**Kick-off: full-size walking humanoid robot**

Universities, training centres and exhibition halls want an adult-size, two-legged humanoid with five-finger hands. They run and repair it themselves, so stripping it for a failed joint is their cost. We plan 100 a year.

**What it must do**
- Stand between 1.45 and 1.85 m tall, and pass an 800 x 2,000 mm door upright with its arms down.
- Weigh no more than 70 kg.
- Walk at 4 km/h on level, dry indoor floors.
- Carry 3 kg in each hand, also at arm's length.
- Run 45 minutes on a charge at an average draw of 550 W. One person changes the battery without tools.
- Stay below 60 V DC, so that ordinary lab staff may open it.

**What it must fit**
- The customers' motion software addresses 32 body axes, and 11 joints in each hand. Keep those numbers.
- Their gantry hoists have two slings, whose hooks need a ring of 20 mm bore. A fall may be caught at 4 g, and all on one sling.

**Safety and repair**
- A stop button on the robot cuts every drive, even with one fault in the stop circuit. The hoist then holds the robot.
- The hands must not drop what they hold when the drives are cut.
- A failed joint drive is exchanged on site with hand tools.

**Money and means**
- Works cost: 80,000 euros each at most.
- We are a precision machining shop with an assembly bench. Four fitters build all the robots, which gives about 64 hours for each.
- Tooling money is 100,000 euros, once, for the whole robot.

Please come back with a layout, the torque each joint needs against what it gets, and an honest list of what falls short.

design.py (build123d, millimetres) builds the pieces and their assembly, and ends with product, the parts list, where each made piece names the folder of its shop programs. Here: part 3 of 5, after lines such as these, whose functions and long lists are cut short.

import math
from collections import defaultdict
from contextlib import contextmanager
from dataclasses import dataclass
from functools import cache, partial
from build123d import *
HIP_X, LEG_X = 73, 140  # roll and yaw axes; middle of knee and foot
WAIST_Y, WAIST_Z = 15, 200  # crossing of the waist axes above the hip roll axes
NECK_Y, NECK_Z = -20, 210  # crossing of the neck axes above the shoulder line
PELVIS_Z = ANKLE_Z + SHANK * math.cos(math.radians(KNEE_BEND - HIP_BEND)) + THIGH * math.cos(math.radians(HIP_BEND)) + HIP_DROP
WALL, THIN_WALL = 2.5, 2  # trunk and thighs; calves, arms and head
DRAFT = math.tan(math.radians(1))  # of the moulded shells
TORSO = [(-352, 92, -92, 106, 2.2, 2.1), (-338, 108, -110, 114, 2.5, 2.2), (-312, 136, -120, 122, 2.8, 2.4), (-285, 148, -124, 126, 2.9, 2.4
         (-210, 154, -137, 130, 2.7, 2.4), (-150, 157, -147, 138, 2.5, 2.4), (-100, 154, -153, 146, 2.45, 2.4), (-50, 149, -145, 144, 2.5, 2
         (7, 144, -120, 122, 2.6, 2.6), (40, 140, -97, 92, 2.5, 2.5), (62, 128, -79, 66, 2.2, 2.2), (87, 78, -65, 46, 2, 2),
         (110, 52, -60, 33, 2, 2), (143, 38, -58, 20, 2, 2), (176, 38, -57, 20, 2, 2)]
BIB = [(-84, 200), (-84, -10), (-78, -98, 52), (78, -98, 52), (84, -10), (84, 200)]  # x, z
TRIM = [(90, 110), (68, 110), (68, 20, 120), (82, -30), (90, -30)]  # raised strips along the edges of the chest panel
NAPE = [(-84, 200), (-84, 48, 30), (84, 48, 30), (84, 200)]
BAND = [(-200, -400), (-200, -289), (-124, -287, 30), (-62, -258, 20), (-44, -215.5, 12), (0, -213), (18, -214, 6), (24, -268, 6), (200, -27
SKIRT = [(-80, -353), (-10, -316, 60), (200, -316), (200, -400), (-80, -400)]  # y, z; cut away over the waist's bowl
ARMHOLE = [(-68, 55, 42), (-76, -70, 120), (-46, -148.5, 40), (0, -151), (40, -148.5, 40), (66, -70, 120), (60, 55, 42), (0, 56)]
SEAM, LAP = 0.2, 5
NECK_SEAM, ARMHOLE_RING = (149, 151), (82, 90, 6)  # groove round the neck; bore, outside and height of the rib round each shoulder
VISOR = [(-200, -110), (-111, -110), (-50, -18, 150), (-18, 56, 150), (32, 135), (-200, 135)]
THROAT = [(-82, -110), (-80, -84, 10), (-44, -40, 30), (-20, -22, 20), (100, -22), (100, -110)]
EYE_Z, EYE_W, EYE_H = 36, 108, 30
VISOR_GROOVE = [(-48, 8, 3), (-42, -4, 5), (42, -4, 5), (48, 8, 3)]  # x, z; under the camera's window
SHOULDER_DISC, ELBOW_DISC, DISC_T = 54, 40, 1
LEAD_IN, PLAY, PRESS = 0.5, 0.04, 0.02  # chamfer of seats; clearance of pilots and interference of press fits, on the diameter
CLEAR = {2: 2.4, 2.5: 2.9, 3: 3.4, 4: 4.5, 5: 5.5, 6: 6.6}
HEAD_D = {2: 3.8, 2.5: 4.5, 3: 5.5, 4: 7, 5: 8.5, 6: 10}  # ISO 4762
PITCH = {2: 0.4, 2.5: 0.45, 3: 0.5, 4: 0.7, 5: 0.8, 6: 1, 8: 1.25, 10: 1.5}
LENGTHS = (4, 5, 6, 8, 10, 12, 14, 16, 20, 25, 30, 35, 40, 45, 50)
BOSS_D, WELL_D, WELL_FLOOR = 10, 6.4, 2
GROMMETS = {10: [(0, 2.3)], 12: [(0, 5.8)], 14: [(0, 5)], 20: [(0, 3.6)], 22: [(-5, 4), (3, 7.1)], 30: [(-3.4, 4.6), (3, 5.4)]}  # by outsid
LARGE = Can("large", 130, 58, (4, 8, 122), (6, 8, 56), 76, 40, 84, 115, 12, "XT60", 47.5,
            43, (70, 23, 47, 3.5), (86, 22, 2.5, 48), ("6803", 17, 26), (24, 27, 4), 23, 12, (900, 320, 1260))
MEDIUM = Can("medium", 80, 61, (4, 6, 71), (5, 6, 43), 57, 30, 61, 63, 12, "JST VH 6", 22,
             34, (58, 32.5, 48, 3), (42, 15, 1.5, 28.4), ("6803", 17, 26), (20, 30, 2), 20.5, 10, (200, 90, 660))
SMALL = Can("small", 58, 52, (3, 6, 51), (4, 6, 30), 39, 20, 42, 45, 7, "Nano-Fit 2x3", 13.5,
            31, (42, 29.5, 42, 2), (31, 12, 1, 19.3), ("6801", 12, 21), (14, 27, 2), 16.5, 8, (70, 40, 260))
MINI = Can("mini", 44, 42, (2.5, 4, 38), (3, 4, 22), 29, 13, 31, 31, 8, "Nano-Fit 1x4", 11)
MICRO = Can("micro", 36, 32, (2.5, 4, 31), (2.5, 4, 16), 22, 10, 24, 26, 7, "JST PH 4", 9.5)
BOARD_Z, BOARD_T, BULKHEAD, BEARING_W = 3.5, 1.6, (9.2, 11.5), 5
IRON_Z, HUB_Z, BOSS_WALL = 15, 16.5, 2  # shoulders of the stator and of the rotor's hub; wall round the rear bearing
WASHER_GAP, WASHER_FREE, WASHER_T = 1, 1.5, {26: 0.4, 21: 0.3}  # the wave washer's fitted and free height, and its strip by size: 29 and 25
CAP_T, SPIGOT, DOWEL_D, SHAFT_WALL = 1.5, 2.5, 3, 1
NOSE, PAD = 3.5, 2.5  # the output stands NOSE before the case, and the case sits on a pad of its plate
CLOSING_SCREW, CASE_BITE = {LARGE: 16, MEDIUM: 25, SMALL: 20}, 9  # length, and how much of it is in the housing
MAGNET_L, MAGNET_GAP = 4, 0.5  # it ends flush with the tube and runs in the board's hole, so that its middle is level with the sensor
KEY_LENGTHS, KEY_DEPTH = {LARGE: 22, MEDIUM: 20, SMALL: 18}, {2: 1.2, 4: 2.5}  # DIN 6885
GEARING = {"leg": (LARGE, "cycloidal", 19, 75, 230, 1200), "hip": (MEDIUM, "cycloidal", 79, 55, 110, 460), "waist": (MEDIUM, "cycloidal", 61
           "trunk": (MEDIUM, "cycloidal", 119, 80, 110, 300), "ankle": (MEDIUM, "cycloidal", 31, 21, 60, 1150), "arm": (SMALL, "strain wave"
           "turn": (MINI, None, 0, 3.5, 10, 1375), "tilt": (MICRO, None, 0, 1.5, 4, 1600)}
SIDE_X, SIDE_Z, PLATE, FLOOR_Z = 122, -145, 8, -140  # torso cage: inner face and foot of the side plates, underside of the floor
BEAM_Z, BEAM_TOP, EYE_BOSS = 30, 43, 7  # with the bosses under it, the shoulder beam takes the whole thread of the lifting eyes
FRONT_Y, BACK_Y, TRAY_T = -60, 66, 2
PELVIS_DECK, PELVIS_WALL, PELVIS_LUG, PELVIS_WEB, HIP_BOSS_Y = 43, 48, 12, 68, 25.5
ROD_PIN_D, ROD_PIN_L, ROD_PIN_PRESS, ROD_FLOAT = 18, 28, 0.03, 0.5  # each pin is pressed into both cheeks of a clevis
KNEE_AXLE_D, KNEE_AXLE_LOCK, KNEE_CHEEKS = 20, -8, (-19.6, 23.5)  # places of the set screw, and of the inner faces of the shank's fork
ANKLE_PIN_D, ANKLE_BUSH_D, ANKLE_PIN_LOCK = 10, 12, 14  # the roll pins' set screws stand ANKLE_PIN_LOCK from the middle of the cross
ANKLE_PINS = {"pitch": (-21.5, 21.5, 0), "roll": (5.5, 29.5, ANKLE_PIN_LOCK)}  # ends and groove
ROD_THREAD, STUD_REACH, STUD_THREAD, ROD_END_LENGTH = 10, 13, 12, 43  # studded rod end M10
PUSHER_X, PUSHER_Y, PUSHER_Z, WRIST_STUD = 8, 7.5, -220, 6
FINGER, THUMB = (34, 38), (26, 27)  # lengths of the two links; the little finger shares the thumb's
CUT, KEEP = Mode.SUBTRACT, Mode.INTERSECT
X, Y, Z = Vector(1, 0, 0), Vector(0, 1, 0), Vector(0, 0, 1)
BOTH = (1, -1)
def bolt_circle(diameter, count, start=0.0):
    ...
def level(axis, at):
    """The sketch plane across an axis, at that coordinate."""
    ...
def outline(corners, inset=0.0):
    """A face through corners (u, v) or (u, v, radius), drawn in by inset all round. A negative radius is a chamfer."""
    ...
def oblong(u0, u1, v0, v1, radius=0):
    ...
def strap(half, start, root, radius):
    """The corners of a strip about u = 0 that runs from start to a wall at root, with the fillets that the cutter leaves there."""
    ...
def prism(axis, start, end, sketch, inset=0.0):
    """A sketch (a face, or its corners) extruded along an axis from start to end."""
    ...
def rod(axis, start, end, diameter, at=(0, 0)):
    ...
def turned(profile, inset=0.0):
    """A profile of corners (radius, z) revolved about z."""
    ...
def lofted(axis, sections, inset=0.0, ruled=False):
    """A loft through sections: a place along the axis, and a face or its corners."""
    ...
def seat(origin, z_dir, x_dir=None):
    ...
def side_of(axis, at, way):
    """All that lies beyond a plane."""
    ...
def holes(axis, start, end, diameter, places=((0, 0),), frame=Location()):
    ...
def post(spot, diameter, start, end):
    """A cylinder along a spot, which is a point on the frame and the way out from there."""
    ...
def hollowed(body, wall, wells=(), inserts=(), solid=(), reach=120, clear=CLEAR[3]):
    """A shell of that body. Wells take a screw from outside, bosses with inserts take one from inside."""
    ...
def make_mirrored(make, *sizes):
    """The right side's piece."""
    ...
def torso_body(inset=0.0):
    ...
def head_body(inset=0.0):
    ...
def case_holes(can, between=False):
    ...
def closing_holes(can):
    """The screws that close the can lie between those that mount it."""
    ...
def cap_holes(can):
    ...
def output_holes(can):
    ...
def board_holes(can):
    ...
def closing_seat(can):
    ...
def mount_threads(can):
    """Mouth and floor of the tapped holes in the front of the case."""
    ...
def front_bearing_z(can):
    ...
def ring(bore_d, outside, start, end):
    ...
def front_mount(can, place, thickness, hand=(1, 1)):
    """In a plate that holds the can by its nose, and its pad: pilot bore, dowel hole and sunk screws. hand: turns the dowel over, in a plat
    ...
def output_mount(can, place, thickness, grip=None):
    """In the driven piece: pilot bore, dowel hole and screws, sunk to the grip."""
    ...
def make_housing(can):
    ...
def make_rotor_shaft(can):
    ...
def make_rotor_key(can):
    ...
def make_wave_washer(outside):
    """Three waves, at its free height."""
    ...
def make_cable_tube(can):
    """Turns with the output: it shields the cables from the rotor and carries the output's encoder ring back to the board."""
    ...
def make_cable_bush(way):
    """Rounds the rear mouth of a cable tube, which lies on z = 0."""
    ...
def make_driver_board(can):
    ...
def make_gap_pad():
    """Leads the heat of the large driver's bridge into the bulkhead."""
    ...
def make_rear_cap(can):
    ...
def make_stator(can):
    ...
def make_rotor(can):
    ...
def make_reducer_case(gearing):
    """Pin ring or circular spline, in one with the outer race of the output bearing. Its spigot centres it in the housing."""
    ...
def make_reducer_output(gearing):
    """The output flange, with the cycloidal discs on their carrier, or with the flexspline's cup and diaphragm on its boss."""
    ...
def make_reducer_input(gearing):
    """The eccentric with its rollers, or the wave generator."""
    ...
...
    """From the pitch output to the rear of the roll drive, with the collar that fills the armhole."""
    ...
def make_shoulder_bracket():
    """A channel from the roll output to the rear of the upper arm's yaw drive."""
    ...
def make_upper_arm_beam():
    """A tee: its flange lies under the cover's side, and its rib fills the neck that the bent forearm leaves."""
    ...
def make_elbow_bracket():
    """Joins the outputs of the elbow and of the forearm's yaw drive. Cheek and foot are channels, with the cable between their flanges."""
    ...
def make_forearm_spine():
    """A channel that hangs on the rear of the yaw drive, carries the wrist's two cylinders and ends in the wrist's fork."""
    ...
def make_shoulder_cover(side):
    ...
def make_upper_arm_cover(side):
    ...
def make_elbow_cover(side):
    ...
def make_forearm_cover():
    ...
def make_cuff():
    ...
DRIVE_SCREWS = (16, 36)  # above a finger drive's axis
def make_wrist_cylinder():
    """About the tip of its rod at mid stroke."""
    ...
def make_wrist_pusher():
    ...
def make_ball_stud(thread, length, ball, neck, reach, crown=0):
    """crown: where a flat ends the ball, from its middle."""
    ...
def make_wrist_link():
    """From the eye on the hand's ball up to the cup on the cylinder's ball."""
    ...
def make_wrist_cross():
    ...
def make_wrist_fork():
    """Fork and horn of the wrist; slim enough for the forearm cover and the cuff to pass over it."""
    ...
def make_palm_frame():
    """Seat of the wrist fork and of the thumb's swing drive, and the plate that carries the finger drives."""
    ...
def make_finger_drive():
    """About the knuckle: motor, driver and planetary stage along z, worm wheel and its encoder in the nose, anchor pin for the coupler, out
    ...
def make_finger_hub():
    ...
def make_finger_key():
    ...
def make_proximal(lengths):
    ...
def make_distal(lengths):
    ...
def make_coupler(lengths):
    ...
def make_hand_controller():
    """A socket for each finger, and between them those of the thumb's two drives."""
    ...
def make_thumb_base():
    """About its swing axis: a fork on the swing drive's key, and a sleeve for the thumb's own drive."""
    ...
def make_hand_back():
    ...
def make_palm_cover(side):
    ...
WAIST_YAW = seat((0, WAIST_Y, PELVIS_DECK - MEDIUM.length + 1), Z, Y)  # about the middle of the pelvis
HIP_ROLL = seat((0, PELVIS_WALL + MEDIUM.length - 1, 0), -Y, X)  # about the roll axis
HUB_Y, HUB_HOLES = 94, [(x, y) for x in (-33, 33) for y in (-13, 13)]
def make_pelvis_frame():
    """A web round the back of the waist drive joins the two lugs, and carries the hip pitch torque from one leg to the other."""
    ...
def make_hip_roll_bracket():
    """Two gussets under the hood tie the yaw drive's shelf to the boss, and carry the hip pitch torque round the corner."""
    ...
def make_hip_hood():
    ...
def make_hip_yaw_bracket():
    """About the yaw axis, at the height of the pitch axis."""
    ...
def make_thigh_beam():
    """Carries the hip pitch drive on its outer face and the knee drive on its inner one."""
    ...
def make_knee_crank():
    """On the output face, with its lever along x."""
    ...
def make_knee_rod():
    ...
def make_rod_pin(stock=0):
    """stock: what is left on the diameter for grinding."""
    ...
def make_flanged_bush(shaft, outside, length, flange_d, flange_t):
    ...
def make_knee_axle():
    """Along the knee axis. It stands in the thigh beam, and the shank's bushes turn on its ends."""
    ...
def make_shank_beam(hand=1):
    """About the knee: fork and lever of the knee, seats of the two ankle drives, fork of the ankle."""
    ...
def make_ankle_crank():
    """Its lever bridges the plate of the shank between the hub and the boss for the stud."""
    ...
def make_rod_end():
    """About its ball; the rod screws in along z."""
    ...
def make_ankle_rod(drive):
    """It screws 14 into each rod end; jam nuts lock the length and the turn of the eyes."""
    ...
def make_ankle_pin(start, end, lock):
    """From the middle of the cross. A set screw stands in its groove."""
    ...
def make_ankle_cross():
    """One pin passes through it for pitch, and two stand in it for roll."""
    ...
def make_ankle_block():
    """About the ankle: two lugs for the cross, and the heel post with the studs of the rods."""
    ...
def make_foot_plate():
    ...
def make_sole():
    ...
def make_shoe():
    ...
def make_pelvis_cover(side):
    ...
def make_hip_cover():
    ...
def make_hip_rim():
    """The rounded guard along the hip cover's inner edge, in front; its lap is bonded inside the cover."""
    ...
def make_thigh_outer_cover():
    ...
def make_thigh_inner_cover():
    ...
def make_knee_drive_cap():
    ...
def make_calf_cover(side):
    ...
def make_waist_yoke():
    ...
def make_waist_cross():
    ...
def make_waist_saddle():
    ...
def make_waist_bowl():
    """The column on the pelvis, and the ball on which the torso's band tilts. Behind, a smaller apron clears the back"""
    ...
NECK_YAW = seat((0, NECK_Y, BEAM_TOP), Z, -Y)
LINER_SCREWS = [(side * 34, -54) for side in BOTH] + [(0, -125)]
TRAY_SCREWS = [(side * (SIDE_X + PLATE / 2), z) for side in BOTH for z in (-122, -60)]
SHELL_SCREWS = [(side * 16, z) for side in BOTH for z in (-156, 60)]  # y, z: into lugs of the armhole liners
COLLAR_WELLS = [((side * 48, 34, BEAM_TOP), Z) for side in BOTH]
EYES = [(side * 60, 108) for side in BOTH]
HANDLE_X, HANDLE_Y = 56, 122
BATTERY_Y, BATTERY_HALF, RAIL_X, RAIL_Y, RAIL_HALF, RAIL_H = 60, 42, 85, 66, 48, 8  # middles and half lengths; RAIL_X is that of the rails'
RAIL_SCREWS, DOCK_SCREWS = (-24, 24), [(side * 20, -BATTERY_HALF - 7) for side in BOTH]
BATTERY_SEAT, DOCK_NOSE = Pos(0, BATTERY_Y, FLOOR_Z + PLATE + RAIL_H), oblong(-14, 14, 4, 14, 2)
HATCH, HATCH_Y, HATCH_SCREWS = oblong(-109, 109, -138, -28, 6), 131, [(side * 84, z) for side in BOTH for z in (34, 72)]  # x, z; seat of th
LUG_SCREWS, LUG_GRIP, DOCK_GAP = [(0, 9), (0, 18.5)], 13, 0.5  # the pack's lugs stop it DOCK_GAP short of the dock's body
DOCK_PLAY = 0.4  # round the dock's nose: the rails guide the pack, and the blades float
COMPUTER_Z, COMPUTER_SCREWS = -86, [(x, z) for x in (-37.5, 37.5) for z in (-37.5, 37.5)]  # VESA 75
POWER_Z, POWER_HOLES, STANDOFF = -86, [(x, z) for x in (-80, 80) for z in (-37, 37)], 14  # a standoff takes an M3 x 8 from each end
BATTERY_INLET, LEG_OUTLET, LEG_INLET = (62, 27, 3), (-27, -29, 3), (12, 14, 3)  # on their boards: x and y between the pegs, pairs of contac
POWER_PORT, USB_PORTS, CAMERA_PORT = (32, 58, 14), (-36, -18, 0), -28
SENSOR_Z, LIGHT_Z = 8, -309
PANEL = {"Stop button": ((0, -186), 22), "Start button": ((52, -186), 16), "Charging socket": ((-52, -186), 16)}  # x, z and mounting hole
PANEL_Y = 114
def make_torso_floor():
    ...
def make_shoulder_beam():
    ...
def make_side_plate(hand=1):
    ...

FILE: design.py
def make_tray():
    """Front of the cage; x across, y up. It carries the computer in front and the power board behind."""
    with BuildPart() as piece:
        add(prism("z", 0, TRAY_T, oblong(-SIDE_X - PLATE, SIDE_X + PLATE, FLOOR_Z + PLATE + 1, -42, 8)))
        for side in BOTH:
            add(prism("z", 0, TRAY_T, oblong(side * 90, side * 114, -116, -58, 8)), mode=CUT)
        holes("z", 0, TRAY_T, CLEAR[3], TRAY_SCREWS + [(x, z + POWER_Z) for x, z in POWER_HOLES])
        holes("z", 0, TRAY_T, CLEAR[4], [(x, z + COMPUTER_Z) for x, z in COMPUTER_SCREWS])
    return piece.part


def make_board(width, height, places, sockets):
    """With holes for its screws, and for the pegs of its Mega-Fit sockets."""
    with BuildPart() as piece:
        add(prism("z", 0, BOARD_T, oblong(-width / 2, width / 2, -height / 2, height / 2, 3)))
        holes("z", 0, BOARD_T, 3.2, places)
        holes("z", 0, BOARD_T, 3, [(x + side * (2.3 + 2.85 * columns), y) for x, y, columns in sockets for side in BOTH])
    return piece.part


def make_power_board():
    return make_board(170, 84, POWER_HOLES, (BATTERY_INLET, LEG_OUTLET))


def make_pelvis_board():
    return make_board(76, 50, HUB_HOLES, [LEG_INLET])


def make_board_support():
    with BuildPart() as piece:
        add(turned([(0, 0), (6, 0), (6, 1.5), (2.5, 1.5), (2.5, STANDOFF), (0, STANDOFF)]))
    return piece.part


def make_standoff():
    with BuildPart() as piece:
        add(prism("z", 0, STANDOFF, bolt_circle(6.35, 6)))
        holes("z", 0, STANDOFF, 3)
    return piece.part


def make_battery():
    """It slides in from behind on two hooked runners, onto the nose of its dock."""
    runner = [(68, 0), (73.7, 0), (73.7, -4), (79, -4), (79, 0.3 - RAIL_H), (68, 0.3 - RAIL_H)]
    with BuildPart() as piece:
        add(prism("z", 0, 92, oblong(-106, 106, -BATTERY_HALF, BATTERY_HALF, 6)))
        add([prism("y", -BATTERY_HALF, BATTERY_HALF, [(side * x, z) for x, z in runner]) for side in BOTH])
        add(prism("y", -BATTERY_HALF, 10 - BATTERY_HALF, DOCK_NOSE, -DOCK_PLAY), mode=CUT)
        holes("y", BATTERY_HALF - 7, BATTERY_HALF, 3, HATCH_SCREWS)
        holes("y", BATTERY_HALF - 9, BATTERY_HALF, 4, lug_screws())
    return piece.part


def lug_screws():
    return [(side * RAIL_X, z) for side in BOTH for _, z in LUG_SCREWS]


def make_battery_lug():
    """Screwed to the back of the pack; the thumb screw clamps its ear to the end of the rail"""
    rail, axis = RAIL_Y + RAIL_HALF - BATTERY_Y, (0, -RAIL_H / 2)
    with BuildPart() as piece:
        add(prism("x", -6, 6, [(BATTERY_HALF, 3.5), (rail, 3.5), (rail, -10), (rail + 6, -10), (rail + 6, 24), (BATTERY_HALF, 24)]))
        add(prism("y", BATTERY_HALF, rail + 6, oblong(-6, 6, -10, 24, 5.9)), mode=KEEP)
        add(rod("y", rail, HATCH_Y - BATTERY_Y, BOSS_D, axis))
        holes("y", BATTERY_HALF, HATCH_Y - BATTERY_Y, CLEAR[4], [axis, *LUG_SCREWS])
        holes("y", BATTERY_HALF + LUG_GRIP, rail + 6, HEAD_D[4] + 0.6, LUG_SCREWS)
    return piece.part


def make_battery_dock():
    """In the battery's frame; its solder cups stand on top."""
    face = -BATTERY_HALF - DOCK_GAP
    with BuildPart() as piece:
        add([prism("y", face - 14, face, oblong(-half, half, -RAIL_H, top)) for half, top in ((16, 17), (24, 6 - RAIL_H))])
        add(lofted("y", [(face, DOCK_NOSE), (face + 8, DOCK_NOSE), (face + 10, outline(DOCK_NOSE, 1))], ruled=True))
        holes("z", -RAIL_H, 0, CLEAR[3], DOCK_SCREWS)
    return piece.part


def make_battery_rail():
    """About its screws; the lip over the runner points to -x. Both ends are alike, so that it serves on either side."""
    with BuildPart() as piece:
        add(prism("z", 0, RAIL_H, [(-11, -RAIL_HALF, -3), (5, -RAIL_HALF), (5, RAIL_HALF), (-11, RAIL_HALF, -3)]))
        add(prism("y", -RAIL_HALF, RAIL_HALF, oblong(-11, -5.7, 0, 4.3)), mode=CUT)
        holes("z", 0, RAIL_H, 4, [(0, y) for y in RAIL_SCREWS])
        for side in BOTH:
            holes("y", side * (RAIL_HALF - 12), side * RAIL_HALF, 4, [(0, RAIL_H / 2)])
    return piece.part


def make_thumb_screw():
    """DIN 464, M4 x 25."""
    with BuildPart() as piece:
        add(turned([(0, -25), (2, -25), (2, 0), (4, 0), (4, 6), (8, 6, -0.4), (8, 9.5, -0.4), (0, 9.5)]))
    return piece.part


def make_computer():
    """Its base lies on z = 0; the sockets face +y."""
    with BuildPart() as piece:
        add(prism("z", 0, 48, oblong(-60, 60, -56, 56, 8)))
        add(ring(26, 76, 46, 48), mode=CUT)  # fan inlet
        holes("z", 0, 7, 4, COMPUTER_SCREWS)
        for x in USB_PORTS:
            socket(seat((x, 56.5, 14), Y, X), *USB_SOCKET)
        socket(seat(POWER_PORT, Y, X), *VH_SOCKET)
    return piece.part


def make_swivel_eye():
    """M10; the ring turns on its bolt."""
    with BuildPart() as piece:
        add(turned([(0, -20), (5, -20), (5, 0), (14, 0), (14, 4), (8, 8), (0, 8)]))
        with Locations(Pos(0, 0, 23) * Rot(0, 90, 0)):
            Torus(17.5, 5)
    return piece.part


def make_handle():
    """Its feet stand on z = 0."""
    with BuildPart() as piece:
        add(prism("y", -8, 8, [(-HANDLE_X - 8, 0), (-HANDLE_X - 8, 52, 14), (HANDLE_X + 8, 52, 14), (HANDLE_X + 8, 0), (HANDLE_X - 8, 0), (HANDLE_X - 8, 42, 8),
                               (8 - HANDLE_X, 42, 8), (8 - HANDLE_X, 0)]))
        feet = [(side * HANDLE_X, 0) for side in BOTH]
        holes("z", 0, 20, CLEAR[5], feet)
        holes("z", 20, 52, 9.5, feet)
    return piece.part


def make_depth_camera(width, height, depth, port):
    """Its window lies on y = 0 and looks toward -y."""
    with BuildPart() as piece:
        add(prism("y", 0, depth, oblong(-width / 2, width / 2, -height / 2, height / 2, height / 2 - 0.1)))
        holes("y", 0, 0.6, height * 0.45, [(width * k, 0) for k in (-0.36, -0.12, 0.12, 0.36)])
        holes("z", height / 2 - 5, height / 2, 3, [(side * 10, depth - 6) for side in BOTH])
        socket(seat((CAMERA_PORT, depth + 0.5, 0), Y, X), *port)
    return piece.part


def make_light_bar():
    with BuildPart() as piece:
        add(prism("y", 0, 8, oblong(-38, 38, -2.5, 2.5, 2.4)))
    return piece.part


def make_panel_part(name):
    d = PANEL[name][1]
    knob = {"Stop button": [(14, 0), (14, 8), (9, 9), (9, 20), (19, 20), (19, 30, 7), (0, 30)],
            "Start button": [(10, 0), (10, 3, 1), (0, 3)],
            "Charging socket": [(10, 0), (10, 3, 1), (2.85, 3), (2.85, -7), (1.25, -7), (1.25, 1.5), (0, 1.5)]}[name]  # for a barrel plug 5.5 x 2.5
    with BuildPart() as piece:
        add(turned([(0, -26), (d / 2, -26), (d / 2, 0), *knob]))
    return piece.part


def make_panel_nut(d):
    with BuildPart() as piece:
        add(prism("z", -4, 0, bolt_circle(d + 8, 6)))
        holes("z", -4, 0, d)
    return piece.part


@cache
def shell_screws():
    """The spots of the left side's countersunk screws on the torso's skin."""
    skin = max(torso_body().faces(), key=lambda face: face.area)
    hits = [max(skin.find_intersection_points(Axis((0, *at), X)), key=lambda hit: hit[0].X) for at in SHELL_SCREWS]
    return [(at, way * math.copysign(1, way.X)) for at, way in hits]


def shell_spots(side):
    """Those of the chest shell (-1) or of the back shell (1), left and right."""
    return [tuple(Vector(hand * v.X, v.Y, v.Z) for v in spot) for spot in shell_screws() if spot[0].Y * side > 0 for hand in BOTH]


def window(corners, side, true_at, inset=0.0):
    """An opening along y that the mould's core forms: it has its size at true_at from the seam, and widens toward the seam."""
    return lofted("y", [(0, outline(corners, inset - true_at * DRAFT)), (side * 160, outline(corners, inset + (160 - true_at) * DRAFT))], ruled=True)


def neckline(side, inset=0.0):
    return window(NAPE if side > 0 else BIB, side, 100, inset)


def button_cups(inset=0.0):
    """Recesses of the buttons and the charging socket in the back."""
    return [seat((x, PANEL_Y, z), Y) * turned([(0, inset), (d - inset, inset, 3 - inset), (d + 2 - inset, 50), (0, 50)]) for (x, z), d in PANEL.values()]


def handle_feet():
    return [oblong(x - 8.5, x + 8.5, FLOOR_Z - 4.5, FLOOR_Z + 12.5, 1) for x in (HANDLE_X, -HANDLE_X)]


def shell_openings(side):
    openings = [prism("x", -200, 200, BAND), neckline(side), *(prism("x", hand * 112, hand * 200, ARMHOLE) for hand in BOTH)]
    if side > 0:
        eyes = [oblong(x - 16, x + 16, BEAM_Z - EYE_BOSS - 1, 80, 1) for x, _ in EYES]
        openings += [window(corners, side, 140) for corners in (*eyes, *handle_feet(), HATCH)]
        openings += [rod("y", 0, PANEL_Y + 1, d + 0.3, at) for at, d in PANEL.values()]
    return openings


@cache
def shell_body(side, inset=0.0):
    return torso_body(inset) - button_cups(-inset) if side > 0 else torso_body(inset)


def make_torso_shell(side):
    with BuildPart() as piece:
        add(shell_body(side))
        add(side_of("y", side * SEAM, -side), mode=CUT)
        add(shell_body(side, WALL), mode=CUT)
        add(shell_openings(side), mode=CUT)
        add([seat(*spot) * turned([(0, -5), (1.7, -5), (1.7, -1.66), (4.36, 1), (0, 1)]) for spot in shell_spots(side)], mode=CUT)  # ISO 10642 M3
    return piece.part


def make_battery_hatch():
    """The battery's own piece of the back, with a finger slot and the vents. The pack's lugs pass through it"""
    wells, lugs = [(point(BATTERY_SEAT, (x, BATTERY_HALF, z)), Y) for x, z in HATCH_SCREWS], [(side * RAIL_X, FLOOR_Z + PLATE + RAIL_H / 2) for side in BOTH]
    vents = [oblong(side * 12, side * 72, z - 2, z + 2, 1.5) for side in BOTH for z in range(-112, -70, 12)]
    with BuildPart() as piece:
        add(hollowed(torso_body, WALL, wells, reach=40))
        add(prism("y", 80, 160, HATCH, 0.3), mode=KEEP)
        holes("y", RAIL_Y, 160, BOSS_D + 0.6, lugs)
        add([prism("y", 80, 160, corners) for corners in (*vents, oblong(-40, 40, -62, -42, 9), oblong(-HANDLE_X - 9, HANDLE_X + 9, -150, FLOOR_Z + 12.5, 1))], mode=CUT)
    return piece.part


def make_collar():
    """Neck and chest panel."""
    sensor = oblong(-66, 66, SENSOR_Z - 8, SENSOR_Z + 8, 7.9)
    with BuildPart() as piece:
        add(hollowed(torso_body, WALL, COLLAR_WELLS, solid=[prism("y", -140, -100, sensor, -WALL)], reach=60))
        add([prism("y", -160, 0, [(side * x, *rest) for x, *rest in TRIM]) & torso_body(-1) - torso_body(1) for side in BOTH])
        add(neckline(-1, 0.3) + neckline(1, 0.3) + [post(spot, BOSS_D + 1, -1, 10) for spot in COLLAR_WELLS], mode=KEEP)
        add(prism("y", -140, -90, sensor, -0.1), mode=CUT)
        holes("y", -120, -80, 7, [(0, 40)])  # microphone
        add(prism("z", *NECK_SEAM, oblong(-60, 60, -80, 40)) - torso_body(1), mode=CUT)
    return piece.part


@cache
def band_shell():
    """Its upper edge is a lap that lies against the inside of the shells."""
    light = oblong(-38, 38, LIGHT_Z - 2.5, LIGHT_Z + 2.5, 2.4)
    with BuildPart() as shell:
        add(hollowed(torso_body, WALL + 1.5, solid=[prism("y", -140, -113, light, -WALL)]))
        add(prism("x", -200, 200, BAND, -LAP), mode=KEEP)
        add(side_of("z", -340, 1) - prism("x", -700, 700, BAND, 0.1) - torso_body(WALL + 0.1), mode=CUT)
        add([prism("y", -140, -90, light, -0.1), prism("x", -200, 200, SKIRT), rod("z", -360, -340, 2 * TORSO[0][1] - 2, (0, 1))], mode=CUT)
    return shell.part


def make_band(side):
    with BuildPart() as piece:
        add(band_shell())
        add(side_of("y", side * SEAM, -side), mode=CUT)
    return piece.part


@cache
def make_armhole_liner():
    face, zone = SIDE_X + PLATE, prism("x", 112.3, 200, ARMHOLE, 0.3)
    inside, outside, height = ARMHOLE_RING
    lugs = [post(spot, 17, -WALL - 7.5, 0) for spot in shell_screws()]
    with BuildPart() as piece:
        add(torso_body())
        add(zone, mode=KEEP)
        add((torso_body(WALL) & prism("x", 100, face, oblong(-120, 120, -170, 90))) - [post(spot, 18, -WALL - 8, 0) for spot in shell_screws()], mode=CUT)
        add(prism("x", face + THIN_WALL, 200, ARMHOLE, 3.5), mode=CUT)
        add([lug & torso_body(WALL + 0.06) for lug in lugs])
        add(seat((face + THIN_WALL, 0, 0), X) * turned([(inside / 2, 0), (outside / 2, 0), (outside / 2, height, -1.2), (inside / 2, height, -1.2)]))
        add([post(spot, 4, -WALL - 9, 0) for spot in shell_screws()], mode=CUT)
        holes("x", 120, 140, 44)
        holes("x", 120, 140, CLEAR[3], LINER_SCREWS)
    return piece.part


# ================================================================ neck and head, about the crossing of the neck axes
NECK_ROLL = seat((0, -28 - MICRO.length, 0), Y, Z)
NECK_PITCH = seat((20 + MICRO.length, 0, 0), -X, Y)
SHELF_Z, CAMERA_Y = EYE_Z + 12.5, -106
VISOR_SCREWS, VISOR_Y = [(side * 42, 70) for side in BOTH], -10  # x, z
VISOR_WELLS = [((x, VISOR_Y, z), Y) for x, z in VISOR_SCREWS]
HELMET_WELLS = [((side * 11, 44, SHELF_Z + 3), Y) for side in BOTH]


def make_neck_post():
    low = BEAM_TOP + MINI.length - NECK_Z
    with BuildPart() as piece:
        add(prism("y", -29, -24, [(-10, low), (10, low), (10, -24, 12), (20, -10, 20), (20, 20, 19.9), (-20, 20, 19.9), (-20, -10, 20), (-10, -24, 12)]))
        foot = [(-10, -29), (10, -29), (16, -10, 16), (16, 16, 15.9), (-16, 16, 15.9), (-16, -10, 16)]
        add(prism("y", -29, -18, strap(10, -34, low + 5, 8.5)) & prism("z", low, -30, foot))
        add(prism("z", low, low + 5, foot))
        add(rod("y", -29 - PAD, -29, MICRO.d + 1))
        output_mount(MINI, Pos(0, -NECK_Y, -NECK_Z) * NECK_YAW * Rot(0, 0, 180), 5)
        front_mount(MICRO, NECK_ROLL, 5)
    return piece.part


def make_neck_cross():
    with BuildPart() as piece:
        add(rod("y", -28, -18, 22))
        add(rod("x", 10, 20, 22))
        add(prism("z", -11, 11, [(0, -23), (15, -23), (15, 0), (10, 0), (10, -18, 2.05), (0, -18)]))
        output_mount(MICRO, NECK_ROLL, 10)
        output_mount(MICRO, NECK_PITCH, 10)
    return piece.part


def make_head_frame():
    with BuildPart() as piece:
        half = [(19.9, 8), (13, 25, 20), (13, SHELF_Z, 8.5), (22.5, SHELF_Z), (22.5, SHELF_Z + 1)]
        add([rod("x", 16, 21, 43), rod("x", 21, 21 + PAD, MICRO.d + 1)])
        add(prism("x", 16, 21, half + [(-y, *rest) for y, *rest in reversed(half)]))
        add(prism("z", SHELF_Z, SHELF_Z + 6, [(-15, -93, 4), (15, -93, 4), (21, -32), (21, 44, 4), (-17, 44, 2)]))
        add(prism("z", SHELF_Z, SHELF_Z + 6, oblong(-9, 9, -76, 26, 8.5)), mode=CUT)
        front_mount(MICRO, NECK_PITCH, 5)
        holes("z", SHELF_Z, SHELF_Z + 6, CLEAR[3], [(side * 10, CAMERA_Y + 19) for side in BOTH])
        add([post(spot, 3, -9, 0) for spot in HELMET_WELLS], mode=CUT)
    return piece.part


@cache
def head_shell():
    eye = oblong(-EYE_W / 2, EYE_W / 2, EYE_Z - EYE_H / 2, EYE_Z + EYE_H / 2, EYE_H / 2 - 0.1)
    ribs = [prism("y", VISOR_Y - 16, VISOR_Y + 16, oblong(x, 3 * x, z - 2, z + 2)) for x, z in VISOR_SCREWS]
    with BuildPart() as shell:
        add(hollowed(head_body, THIN_WALL, HELMET_WELLS + VISOR_WELLS, [(at, -Y) for at, _ in VISOR_WELLS], [prism("y", -140, CAMERA_Y + 6, eye, -THIN_WALL), *ribs]))
        add(prism("y", -140, CAMERA_Y + 4, eye), mode=CUT)
        add(prism("y", -140, -80, VISOR_GROOVE) - head_body(0.8), mode=CUT)
        add(prism("y", -140, -90, oblong(-45.5, 45.5, EYE_Z - 13, EYE_Z + 13, 12.9)), mode=CUT)
    return shell.part


def visor_zone():
    """The bosses of the visor's screws part square to them."""
    front, rear = ([rod("y", VISOR_Y, VISOR_Y + way * 8, BOSS_D + 1, at) for at in VISOR_SCREWS] for way in (-1, 1))
    return prism("x", -100, 100, VISOR) + front - rear


def make_visor():
    with BuildPart() as piece:
        add(head_shell())
        add(visor_zone(), mode=KEEP)
    return piece.part


def make_helmet():
    with BuildPart() as piece:
        add(head_shell())
        add(visor_zone(), mode=CUT)
        add(prism("x", -100, 100, THROAT), mode=CUT)
        add(prism("z", -100, -60, oblong(-23, 23, -120, 0)), mode=CUT)
        add(prism("y", 0, 100, oblong(-38, 38, -40, -10, 8)), mode=CUT)  # clears the collar when it looks up
    return piece.part


# ================================================================ the list of pieces
SILVER, BLACK, GLOSS, SLATE = "#b9bfc6 paint", "#1b1c1f paint", "#2b2d33 paint", "#3c4249 paint"
ANODISED, STEEL = "#26272a black anodised", "steel"
AL6061, AL7075 = "aluminium 6061-T6", "aluminium 7075-T6"
PIECES, MAKERS = {}, {}


def made(name, material, finish, make, *sizes, **more):
    PIECES[name] = {"folder": name.lower().replace(" ", "_"), "material": material, "finish": finish, **more}
    MAKERS[name] = partial(make, *sizes)


def made_pair(name, material, finish, make, *sizes):
    made(f"Left {name}", material, finish, make, *sizes)
    made(f"Right {name}", material, finish, make_mirrored, make, *sizes)


def bought(name, label, grams, finish, make, *sizes, **more):
    PIECES[name] = {"bought": label, **({"grams": round(grams, 1)} if grams else {}), "finish": finish, **more}
    MAKERS[name] = partial(make, *sizes)
    return name


def hardened_pin(d, length):
    bought(f"Pin {d}x{length}", f"hardened dowel pin ISO 8734 {d} x {length}", 0.0062 * d * d * length, STEEL, make_pin, d, length)


def tapped(axis, start, end, d, places=((0, 0),), frame=Location(), male=False, pitch=None):
    return [{"male": male, "d": d, "pitch": pitch or PITCH[d], "from": (frame * level(axis, start).location * Pos(*at)).position,
             "to": (frame * level(axis, end).location * Pos(*at)).position} for at in places]

def list_actuator_pieces():
    for can in (LARGE, MEDIUM, SMALL):
        size, (stator, rotor, _), (number, bore_d, outside), width = can.name.capitalize(), can.grams, can.bearing, can.hub[2]
        made(f"{size} housing", AL6061, ANODISED, make_housing, can)
        made(f"{size} rotor shaft", "stainless steel 303", STEEL, make_rotor_shaft, can)
        made(f"{size} cable tube", "stainless steel 304", STEEL, make_cable_tube, can)
        made(f"{size} driver board", "FR4", "#1d6b3a plastic", make_driver_board, can)
        made(f"{size} rear cap", "aluminium 5052-H32", ANODISED, make_rear_cap, can)
        motor = f"frameless motor {can.room} x {can.motor[1]}, 48 V, 10 pole pairs, winding thermistor"
        bought(f"{size} stator", motor, stator, "copper", make_stator, can)
        bought(f"{size} rotor", motor, rotor, STEEL, make_rotor, can)
        bought(f"{size} rotor key", f"parallel key DIN 6885 A {width} x {width} x {KEY_LENGTHS[can]}", 0.0076 * width**2 * KEY_LENGTHS[can], STEEL, make_rotor_key, can)
        bought(f"Bearing {number} inner ring", f"BEARING {number}", 0, STEEL, make_bearing_ring, bore_d, bore_d + 2.9)
        bought(f"Bearing {number} outer ring", f"BEARING {number}", 0, STEEL, make_bearing_ring, outside, bore_d + 3)
        bought(f"Wave washer {outside}", f"bearing preload wave washer {outside}", 0.1, STEEL, make_wave_washer, outside, material="spring steel", flexible=True)
        bought(f"{size} rotor encoder ring", f"magnetic encoder ring {2 * can.encoder_r:g} on hub, 10 pole pairs, axial", 4, SLATE, make_rotor_encoder_ring, can)
        magnet = f"NdFeB ring magnet {can.magnet:g} x {can.way + 1} x {MAGNET_L}, diametral"
        bought(f"Output magnet {can.way}", magnet, 0.018 * can.magnet * MAGNET_L, SLATE, make_ring, can.way + 1 + PLAY, can.magnet, MAGNET_L)
        bought(f"Cable bush {can.way}", f"nylon tube end bush {can.way}", 0.1, "#e8e4d8 plastic", make_cable_bush, can.way, material="PA66")
    made("Knee driver board", "FR4", "#1d6b3a plastic", make_driver_board, LARGE)
    made("Elbow driver board", "FR4", "#1d6b3a plastic", make_driver_board, SMALL)
    bought("Gap pad", "thermal gap pad 60 x 14 x 4.5, 6 W/m K", 11, "#8fa3b8 plastic", make_gap_pad, material="silicone rubber")
    for gearing, (can, kind, ratio, _, peak, _) in GEARING.items():
        name = gearing.capitalize()
        if kind:
            label, grams = f"{kind} reducer unit {can.d}, {ratio}:1, sealed, with its own crossed roller output bearing", can.grams[2]
            spinning = 0.05 if kind == "cycloidal" else 0.15  # the input's share of the mass
            bought(f"{name} reducer case", label, 0.5 * grams, "blackened steel", make_reducer_case, gearing,
                   threads=tapped("z", *mount_threads(can), can.mount[0], case_holes(can)))
            bought(f"{name} reducer output", label, (0.5 - spinning) * grams, STEEL, make_reducer_output, gearing,
                   threads=tapped("z", can.length, can.length - can.bite - 1, can.out[0], output_holes(can)))
            bought(f"{name} {GEAR_INPUTS[kind]}", label, spinning * grams, STEEL, make_reducer_input, gearing)
        else:
            label, grams = f"hollow-shaft servo actuator {can.d} x {can.length}, 48 V, {peak} N m, dual encoders", {MINI: 230, MICRO: 115}[can]
            threads = tapped("z", 0, 7, can.mount[0], case_holes(can)) + tapped("z", *mount_threads(can), can.mount[0], case_holes(can))
            for angle in TUBE_SCREWS * (can is MINI):
                threads += tapped("x", can.d / 2, can.d / 2 - 7, 3, [(0, TUBE_SCREW_Z)], Rot(0, 0, angle))
            bought(f"{can.name.capitalize()} actuator case", label, 0.85 * grams, ANODISED, make_servo_case, can, threads=threads)
            bought(f"{can.name.capitalize()} actuator output", label, 0.15 * grams, STEEL, make_servo_output, can,
                   threads=tapped("z", can.length, can.length - can.bite - 1, can.out[0], output_holes(can)))


GEAR_INPUTS = {"cycloidal": "eccentric", "strain wave": "wave generator"}


def list_leg_pieces():
    made("Pelvis frame", AL7075, ANODISED, make_pelvis_frame)
    made("Pelvis front cover", "PA12", BLACK, make_pelvis_cover, -1)
    made("Pelvis rear cover", "PA12", BLACK, make_pelvis_cover, 1)
    made("Pelvis board", "FR4", "#1d6b3a plastic", make_pelvis_board)
    made("Hip roll bracket", AL7075, ANODISED, make_hip_roll_bracket)
    made("Hip hood", "PA12", BLACK, make_hip_hood)
    made_pair("hip yaw bracket", AL7075, ANODISED, make_hip_yaw_bracket)
    made("Thigh beam", AL7075, ANODISED, make_thigh_beam)
    made_pair("knee crank", AL7075, "aluminium", make_knee_crank)
    made("Knee rod", AL7075, "aluminium", make_knee_rod)
    made("Rod pin", "alloy steel 42CrMo4", STEEL, make_rod_pin)
    made("Knee axle", "alloy steel 42CrMo4", STEEL, make_knee_axle)
    made("Knee spacer", "stainless steel 303", STEEL, make_ring, 20.2, 26, 19.9)
    made("Left shank beam", AL7075, ANODISED, make_shank_beam)
    made("Right shank beam", AL7075, ANODISED, make_mirrored, make_shank_beam, -1)
    made("Ankle crank", AL7075, "aluminium", make_ankle_crank)
    made("Long ankle rod", "stainless steel 303", STEEL, make_ankle_rod, 0)
    made("Short ankle rod", "stainless steel 303", STEEL, make_ankle_rod, 1)
    made("Ankle cross", "alloy steel 42CrMo4", "blackened steel", make_ankle_cross)
    for axis, sizes in ANKLE_PINS.items():
        made(f"Ankle {axis} pin", "alloy steel 42CrMo4", STEEL, make_ankle_pin, *sizes)
    made("Ankle block", AL7075, ANODISED, make_ankle_block)
    made("Foot plate", AL6061, ANODISED, make_foot_plate)
    made("Sole", "rubber NR", "black rubber", make_sole)
    made("Shoe", "PA12", BLACK, make_shoe)
    made_pair("hip cover", "PA12", SILVER, make_hip_cover)
    made_pair("hip rim", "PA12", BLACK, make_hip_rim)
    made_pair("thigh outer cover", "PA12", SILVER, make_thigh_outer_cover)
    made_pair("thigh inner cover", "PA12", SILVER, make_thigh_inner_cover)
    made("Knee drive cap", "PA12", "#a6abb3 paint", make_knee_drive_cap)
    made("Calf cover left half", "PC-ABS", SILVER, make_calf_cover, 1)
    made("Calf cover right half", "PC-ABS", SILVER, make_calf_cover, -1)
    bought("Knee bush", "flanged plain bearing 20 x 23 x 11.5", 14, "bronze", make_flanged_bush, KNEE_AXLE_D, KNEE_AXLE_D + 3, 10, 30, 1.5)
    bought("Rod bush", "wrapped plain bearing 18 x 20 x 8", 4, "bronze", make_ring, ROD_PIN_D + ROD_PIN_PRESS + PLAY, ROD_PIN_D + 2 + 2 * PRESS, PLATE)
    bought("Ankle bush", "flanged plain bearing 10 x 12 x 9.5", 4, "bronze", make_flanged_bush, ANKLE_PIN_D, ANKLE_BUSH_D, 8.5, 18, 0.95)
    bought("Jam nut", "ISO4035 M10", 0, "zinc steel", make_jam_nut)
    rod_end = "studded rod end M10, 33 degrees of swivel"
    bought("Rod end", rod_end, 45, STEEL, make_rod_end, threads=tapped("z", ROD_END_LENGTH, ROD_END_LENGTH - 17, ROD_THREAD))
    bought("Rod end stud", rod_end, 40, STEEL, make_ball_stud, ROD_THREAD, STUD_THREAD, 19, 10, STUD_REACH, 7, threads=tapped("z", 0, -STUD_THREAD, ROD_THREAD, male=True))


def list_arm_pieces():
    made("Shoulder link", AL7075, ANODISED, make_shoulder_link)
    made("Shoulder bracket", AL7075, ANODISED, make_shoulder_bracket)
    made("Upper arm beam", AL7075, ANODISED, make_upper_arm_beam)
    made("Elbow bracket", AL7075, ANODISED, make_elbow_bracket)
    made("Forearm spine", AL7075, ANODISED, make_forearm_spine)
    for side, name in ((-1, "front"), (1, "rear")):
        made(f"Shoulder {name} cover", "PA12", SILVER, make_shoulder_cover, side)
        made(f"Upper arm {name} cover", "PA12", SILVER, make_upper_arm_cover, side)
    made("Elbow outer cover", "PA12", SILVER, make_elbow_cover, 1)
    made("Elbow inner cover", "PA12", SILVER, make_elbow_cover, -1)
    made("Shoulder disc", "ABS", "#3c4249 plastic", make_disc, SHOULDER_DISC)
    made("Joint disc", "ABS", "#3c4249 plastic", make_disc, ELBOW_DISC)
    made("Forearm cover", "PA12", SILVER, make_forearm_cover)
    made("Cuff", "PA12", BLACK, make_cuff)
    made("Wrist cross", "alloy steel 42CrMo4", "blackened steel", make_wrist_cross)
    made("Wrist fork", AL7075, ANODISED, make_wrist_fork)
    made("Palm frame", AL7075, ANODISED, make_palm_frame)
    made("Hand back", "PA12", BLACK, make_hand_back)
    made("Left palm cover", "PA12", BLACK, make_palm_cover, 1)
    made("Right palm cover", "PA12", BLACK, make_palm_cover, -1)
    made("Thumb base", "PA12", BLACK, make_thumb_base)
    for name, lengths in (("Long", FINGER), ("Short", THUMB)):
        made(f"{name} finger link", "PA12", GLOSS, make_proximal, lengths)
        made(f"{name} finger tip", "PA12", BLACK, make_distal, lengths)
        made(f"{name} coupler", "stainless steel 304", STEEL, make_coupler, lengths)
    cylinder, link = "micro servo cylinder 48 V, 26 stroke, 250 N", "ball link with two hardened M3 studs"
    drive = "micro worm gear servo 12 V, 0.8 N m, with an absolute encoder on its hub, current limit and one-wire bus"
    bought("Wrist cylinder", cylinder, 52, ANODISED, make_wrist_cylinder, threads=tapped("x", -7, -3, 3, [(0, z) for z in PUSHER_SCREWS]))
    bought("Wrist cylinder rod", cylinder, 8, STEEL, make_wrist_pusher, threads=tapped("z", 0, 5, 3))
    bought("Wrist link", link, 5, STEEL, make_wrist_link)
    bought("Wrist link stud", link, 1, STEEL, make_ball_stud, 3, 3.3, 6, 2.8, WRIST_STUD, threads=tapped("z", 0, -3.3, 3, male=True))
    bought("Finger drive", drive, 24, SLATE, make_finger_drive, threads=tapped("x", 7, 1.5, 2, [(0, z) for z in DRIVE_SCREWS]))
    bought("Finger drive hub", drive, 1.1, "brass", make_finger_hub)
    bought("Finger key", "parallel key DIN 6885 B 4 x 4 x 16", 2, STEEL, make_finger_key)
    bought("Hand controller", "hand controller board, 48 V in, six 12 V servo ports, CAN with its end resistor", 14, "#1b1c1f plastic", make_hand_controller)
    for d, length in ((2, 8), (3, 16)):
        bought(f"Pin {d}x{length}", f"ISO2338 {d}x{length}", 0, STEEL, make_pin, d, length)
    hardened_pin(3, 14)


def list_trunk_pieces():
    made("Waist yoke", AL7075, ANODISED, make_waist_yoke)
    made("Waist cross", AL7075, ANODISED, make_waist_cross)
    made("Waist saddle", AL7075, ANODISED, make_waist_saddle)
    made("Waist bowl", "PA12", BLACK, make_waist_bowl)
    made("Torso floor", AL6061, ANODISED, make_torso_floor)
    made("Shoulder beam", AL7075, ANODISED, make_shoulder_beam)
    made("Left side plate", AL7075, ANODISED, make_side_plate)
    made("Right side plate", AL7075, ANODISED, make_mirrored, make_side_plate, -1)
    made("Tray", "aluminium 5052-H32", "aluminium", make_tray)
    made("Power board", "FR4", "#1d6b3a plastic", make_power_board)
    made("Chest shell", "PC-ABS", SILVER, make_torso_shell, -1)
    made("Back shell", "PC-ABS", SILVER, make_torso_shell, 1)
    made("Collar", "PA12", "#24282b paint", make_collar)
    made("Front band", "PA12", BLACK, make_band, -1)
    made("Rear band", "PA12", BLACK, make_band, 1)
    made_pair("armhole liner", "PA12", GLOSS, make_armhole_liner)
    made("Neck post", AL7075, ANODISED, make_neck_post)
    made("Neck cross", AL6061, ANODISED, make_neck_cross)
    made("Head frame", AL6061, ANODISED, make_head_frame)
    made("Helmet", "PA12", SILVER, make_helmet)
    made("Visor", "PA12", GLOSS, make_visor)
    made("Battery rail", AL6061, ANODISED, make_battery_rail)
    made("Battery lug", AL6061, ANODISED, make_battery_lug)
    made("Battery hatch", "PA12", SILVER, make_battery_hatch)
    pack = "slide-in lithium-ion battery 11S3P of 21700 power cells, 46.2 V full, 460 Wh, 40 A, with BMS (balancing, cut-off at 33 V and 90 A), 40 A fuse and thermistor"
    bought("Battery", pack, 3400, "#26384f plastic", make_battery,
           threads=tapped("y", BATTERY_HALF, BATTERY_HALF - 7, 3, HATCH_SCREWS) + tapped("y", BATTERY_HALF, BATTERY_HALF - 9, 4, lug_screws()))
    bought("Battery dock", "blind-mate battery connector, six floating blades of 20 A", 22, "#1b1c1f plastic", make_battery_dock)
    bought("Thumb screw", "knurled thumb screw DIN 464 M4 x 25", 10, "blackened steel", make_thumb_screw, threads=tapped("z", 0, -25, 4, male=True))
    hardened_pin(4, 16)
    hardened_pin(6, 20)
    bought("Computer", "computer, 14 cores, with fan, radios and speaker, 19 V 65 W", 950, SLATE, make_computer, threads=tapped("z", 0, 7, 4, COMPUTER_SCREWS))
    bought("Head camera", "stereo depth camera, USB, 5 V 2 W", 75, "#dfe6ec plastic", make_depth_camera, 90, 25, 25, GH_SOCKET, threads=tapped("z", 12.5, 7.5, 3, [(-10, 19), (10, 19)]))
    bought("Chest camera", "depth camera bar with microphone array, USB, 5 V 2 W", 60, "#8d949b plastic", make_depth_camera, 132, 16, 24, USB_SOCKET)
    bought("Light bar", "LED light bar 5 V 0.3 W", 4, "#e4fbff plastic", make_light_bar)
    bought("Lifting eye", "swivel lifting eye M10 x 20, bore 25, 400 kg in every direction", 115, "zinc steel", make_swivel_eye, threads=tapped("z", 0, -20, 10, male=True))
    bought("Tie mount", "adhesive cable tie mount 8 x 10", 0.2, "#1b1c1f plastic", make_tie_mount, material="PA66")
    for d, bores in GROMMETS.items():
        bought(f"Grommet {d}", f"slit cable grommet {d} for {' + '.join(str(size) for _, size in bores)}", d * d / 200, "black rubber", make_grommet, d, material="rubber EPDM")
    bought("Insert", "INSERT M3x4", 0, "brass", make_insert)
    bought("Handle", "aluminium bridge handle 112", 85, ANODISED, make_handle)
    bought("Hand sign", "self-adhesive plastic sign 30 x 1, ISO 7010 W024 (crushing of hands)", 0.7, "#f2c21a plastic", make_disc, 30)
    bought("Board support", f"adhesive board support {STANDOFF} high", 0.4, "#e8e4d8 plastic", make_board_support, material="PA66")
    bought("Standoff", f"hexagon standoff M3 x {STANDOFF}", 2.3, "brass", make_standoff, threads=tapped("z", 0, STANDOFF, 3))
    for name, label, finish in (("Stop button", "latching emergency stop button 22, two positive-opening NC contacts, 60 V 2 A", "#c0281e plastic"), ("Start button", "latching push button 16, 60 V 2 A", STEEL),
                                ("Charging socket", "panel socket 16 for a barrel plug 5.5 x 2.5, 48 V 5 A", STEEL)):
        d = PANEL[name][1]
        bought(name, label, d * 1.5, finish, make_panel_part, name, threads=tapped("z", 0, -12, d, male=True, pitch=1))
        bought(f"Panel nut M{d}", f"panel nut M{d} x 1", 3, BLACK, make_panel_nut, d, threads=tapped("z", 0, -4, d, pitch=1))

# ================================================================ layout: where each copy goes, on which body, and in which order
PLACES, BODIES, STEPS = defaultdict(list), defaultdict(list), [[]]
JOINS, JOINTS, LOOPS, COUPLES, DRIVES, TOOLS = [], [], [], [], [], []
UNITS, FRAMES = {}, {}  # actuators by joint, and the frame of each link
SIDES = (("left", 1), ("right", -1))
AHEAD = (-300, 0, 0)


def point(frame, at=(0, 0, 0)):
    return (frame * Pos(*at)).position


def heading(frame, way):
    return point(frame, way) - frame.position


def lay(piece, place, body):
    PLACES[piece].append(place)
    BODIES[body].append(name := f"{piece}-{len(PLACES[piece])}")
    return name


def step(names, way, travel=60):
    STEPS[-1].append({"put": names, "from": way, "travel": travel} if any("put" in earlier for earlier in STEPS[-1]) else {"put": names})


def put(piece, place, body, way=Z, travel=60, **joins):
    """Adds a copy that comes from that way in its own frame; joins name the copy that it is glued, pressed or soldered to."""
    step([name := lay(piece, place, body)], heading(place, way), travel)
    JOINS.extend([name, other, kind] for kind, other in joins.items())
    return name


def lead(frame, *moves):
    """The last step's way in has corners: its moves from its place outward."""
    STEPS[-1][-1] = {"put": STEPS[-1][-1]["put"], "path": [heading(frame, move) for move in moves]}


@contextmanager
def group(name, frame, way, travel=60):
    """What is put inside is built aside, and then comes from that way."""
    STEPS.append([])
    yield
    steps = STEPS.pop()
    STEPS[-1].append({"group": name, "steps": steps})
    step([f"@{name}"], heading(frame, way), travel)


def screws(d, reach, frames, body, standard="ISO4762", sunk=6, beside=None):
    """Screws with their heads on those frames: the longest stock length within reach. Between two limbs they are brought in from beside.
    Every screw that goes into metal gets medium thread locker."""
    length = reach if standard == "TAPPING" else max(n for n in LENGTHS if n <= reach + 0.01)
    size = f"{d}x{length}" if standard == "TAPPING" else f"M{d}x{length}"
    kind = {"ISO4762": "Cap screw", "ISO7380": "Button screw", "ISO10642": "Countersunk screw", "TAPPING": "Tapping screw"}[standard]
    piece = bought(f"{kind} {size}", f"{standard} {size}", 0, "blackened steel", make_screw, standard, d, length)
    batches = defaultdict(list)
    for frame in frames:
        batches[tuple(round(v, 6) for v in heading(frame, Z))].append(lay(piece, frame, body))
    for way, names in batches.items():
        step(names, way, length + sunk)
        if beside:
            lead(Location(), Vector(way) * (length + sunk), beside)


def set_screw(length, tip, body):
    """Its tip bears at the origin of that frame."""
    put(bought(f"Set screw M4x{length}", f"ISO4026 M4x{length}", 0, "blackened steel", make_set_screw, length), tip * Pos(0, 0, length), body, travel=length + 4)


def spots(frame, axis, at, way, places):
    """Frames at those places of a sketch plane, with z along the axis or against it."""
    return [frame * seat(level(axis, at).from_local_coords(place), {"x": X, "y": Y, "z": Z}[axis] * way) for place in places]


def well_screws(frame, wells, body, reach=8, **way_in):
    screws(3, reach, [frame * seat(*spot) * Pos(0, 0, WELL_FLOOR) for spot in wells], body, **way_in)


def cover_with_inserts(piece, place, body, way, mouths, travel=60, trim=None):
    with group(f"{body}: {piece.lower()}", place, way, travel):
        cover = put(piece, place, body)
        for mouth in mouths:
            put("Insert", mouth, body, press=cover)  # knurled and melted in
        if trim:
            put(trim, place, body, -way, glue=cover)
    return cover


def hinge(name, on, moves, frame, axis, limits=None, pose=0, kind="hinge"):
    """A joint at the frame's origin; limits count from the straight limb. Gives the frame of the moving link."""
    JOINTS.append({"name": name, "type": kind, "on": on, "moves": moves, "at": frame.position, "axis": heading(frame, axis),
                   **({"range": [limit - pose for limit in limits]} if limits else {})})
    FRAMES[moves] = frame * Location((0, 0, 0), axis, pose)
    return FRAMES[moves]


def ball_bearing(number, place, outer_body, inner_body, way=Z):
    rings = lay(f"Bearing {number} outer ring", place, outer_body), lay(f"Bearing {number} inner ring", place, inner_body)
    step(list(rings), heading(place, way))
    return rings


def build_actuator(joint, gearing, case, out, fixed, moving, capped, driver):
    """The rear bearing locates the rotor; the front one floats in the reducer against a wave washer. Only their inner rings are pressed.
    With the closing screws out, the reducer draws off with its cable tube and magnet."""
    can, kind, ratio = GEARING[gearing][:3]
    size, name, spinning, nose = can.name.capitalize(), gearing.capitalize(), f"{joint} rotor", Pos(0, 0, front_bearing_z(can))
    housing = put(f"{size} housing", case, fixed)
    stator = put(f"{size} stator", case, fixed, glue=housing)
    with group(spinning, case, Z):
        shaft = put(f"{size} rotor shaft", case, spinning)
        put(f"{size} rotor key", case, spinning, X)
        rotor = put(f"{size} rotor", case, spinning, glue=shaft)  # the key carries the torque; retaining compound takes up the play
        gear = put(f"{name} {GEAR_INPUTS[kind]}", case, spinning, glue=shaft)
        front = ball_bearing(can.bearing[0], case * nose, moving, spinning)
        rear = ball_bearing(can.bearing[0], case * Pos(0, 0, IRON_Z - BEARING_W), fixed, spinning, -Z)
    JOINS.extend([[rear[0], housing, "glue"], [rear[1], shaft, "press"], [front[1], shaft, "press"]])
    with group(f"{joint} reducer", case, Z):
        step([lay(f"{name} reducer case", case, fixed), flange := lay(f"{name} reducer output", out, moving)], Z)
        put(f"Wave washer {can.bearing[2]}", out * nose * Pos(0, 0, BEARING_W + (WASHER_GAP - WASHER_FREE) / 2), moving, -Z)
        tube = put(f"{size} cable tube", out, moving, -Z, glue=flange)
        put(f"Output magnet {can.way}", out * Pos(0, 0, BOARD_Z), moving, -Z, glue=tube)
        put(f"Cable bush {can.way}", out * Pos(0, 0, BOARD_Z), moving, -Z, press=tube)
    d = can.mount[0]
    screws(d, CLOSING_SCREW[can], spots(case, "z", closing_seat(can), 1, closing_holes(can)), fixed, sunk=8)
    put(f"{size} rotor encoder ring", case, spinning, -Z, glue=shaft)
    if can is LARGE:
        put("Gap pad", case, fixed, -Z, glue=housing)  # by its own tack
    board = put(f"{driver or size} driver board", case * seat((0, 0, BOARD_Z + BOARD_T), -Z, X), fixed, solder=stator)
    screws(2, 6, spots(case, "z", BOARD_Z, -1, board_holes(can)), fixed)
    if capped:
        put(f"{size} rear cap", case, fixed, -Z)
        screws(d, 8, spots(case, "z", -CAP_T, -1, cap_holes(can)), fixed, "ISO7380")
    axis = next(j["axis"] * (1 if j["on"] == fixed else -1) for j in JOINTS if j["name"] == joint)
    hinge(spinning, fixed, spinning, Pos(point(case, Z * IRON_Z)), axis)
    COUPLES.append({"follows": spinning, "drive": joint, "ratio": -ratio, "between": [gear, flange], "unit": True})
    return [stator, rotor], board


def actuator(joint, gearing, case, out, rear_plate=0, front_plate=PLATE, drives=None, turned_round=False, driver=None):
    """Mounts an actuator on the joint's fixed link, by its rear or else by its nose. case and out: its frame as each of the two links sees it."""
    can, kind, _, rated, peak, speed = GEARING[gearing]
    fixed, moving = next((j["on"], j["moves"]) for j in JOINTS if j["name"] == joint)[:: -1 if turned_round else 1]
    way, d = Z if rear_plate else -Z, can.mount[0]
    if kind:
        with group(f"{joint} actuator", case, way):
            motor, sockets = build_actuator(joint, gearing, case, out, fixed, moving, not rear_plate, driver)
    else:
        motor = [sockets := lay(f"{can.name.capitalize()} actuator case", case, fixed), lay(f"{can.name.capitalize()} actuator output", out, moving)]
        step(motor, heading(case, way))
    if rear_plate:
        screws(d, rear_plate + (CASE_BITE if kind else 6), spots(case, "z", -rear_plate, -1, case_holes(can)), fixed)
    else:
        screws(d, PAD + front_plate + d, spots(case, "z", can.face + PAD + front_plate - d, 1, case_holes(can)), fixed)
    DRIVES.append({"joint": joint, "by": motor, "rated": rated, "peak": peak, "speed": speed, **(drives or {})})
    UNITS[joint] = {"can": can, "case": case, "out": out, "sockets": sockets, "moving": moving}


def bolt_output(joint, grip, standard="ISO4762"):
    unit = UNITS[joint]
    can = unit["can"]
    screws(can.out[0], grip + can.bite, spots(unit["out"], "z", can.length + grip, 1, output_holes(can)), unit["moving"], standard)


def board_on_standoffs(piece, frame, places, body, plate):
    """frame: on the plate's face, with z away from it."""
    for at in places:
        put("Standoff", frame * Pos(*at), body)
    screws(3, 8, spots(frame, "z", -plate, -1, places), body)
    put(piece, frame * Pos(0, 0, STANDOFF), body)
    screws(3, 8, spots(frame, "z", STANDOFF + BOARD_T, 1, places), body)


def flipped(place, side):
    """The same seat in the right leg."""
    origin, z_dir, x_dir = ((side * v.X, v.Y, v.Z) for v in (place.position, heading(place, Z), heading(place, X)))
    return seat(origin, z_dir, x_dir)


def lay_pelvis():
    FRAMES["pelvis"] = pelvis = Pos(0, 0, PELVIS_Z) * Rot(0, 0, -90)
    put("Pelvis frame", pelvis, "pelvis")
    board_on_standoffs("Pelvis board", pelvis * seat((0, HUB_Y, PELVIS_DECK), -Z, X), HUB_HOLES, "pelvis", 4)
    for hand, side in SIDES:
        hip = pelvis * Pos(side * HIP_X, 0, 0)
        roll = hinge(f"{hand} hip roll", "pelvis", f"{hand} hip roll link", hip, -Y * side, (-10, 45))
        actuator(f"{hand} hip roll", "hip", hip * HIP_ROLL, roll * HIP_ROLL * Rot(0, 0, 90), front_plate=PELVIS_LUG)
    hinge("waist yaw", "pelvis", "waist yoke", pelvis * Pos(0, WAIST_Y, WAIST_Z), Z, (-60, 60))
    actuator("waist yaw", "waist", pelvis * WAIST_YAW, pelvis * WAIST_YAW * Rot(0, 0, 30))
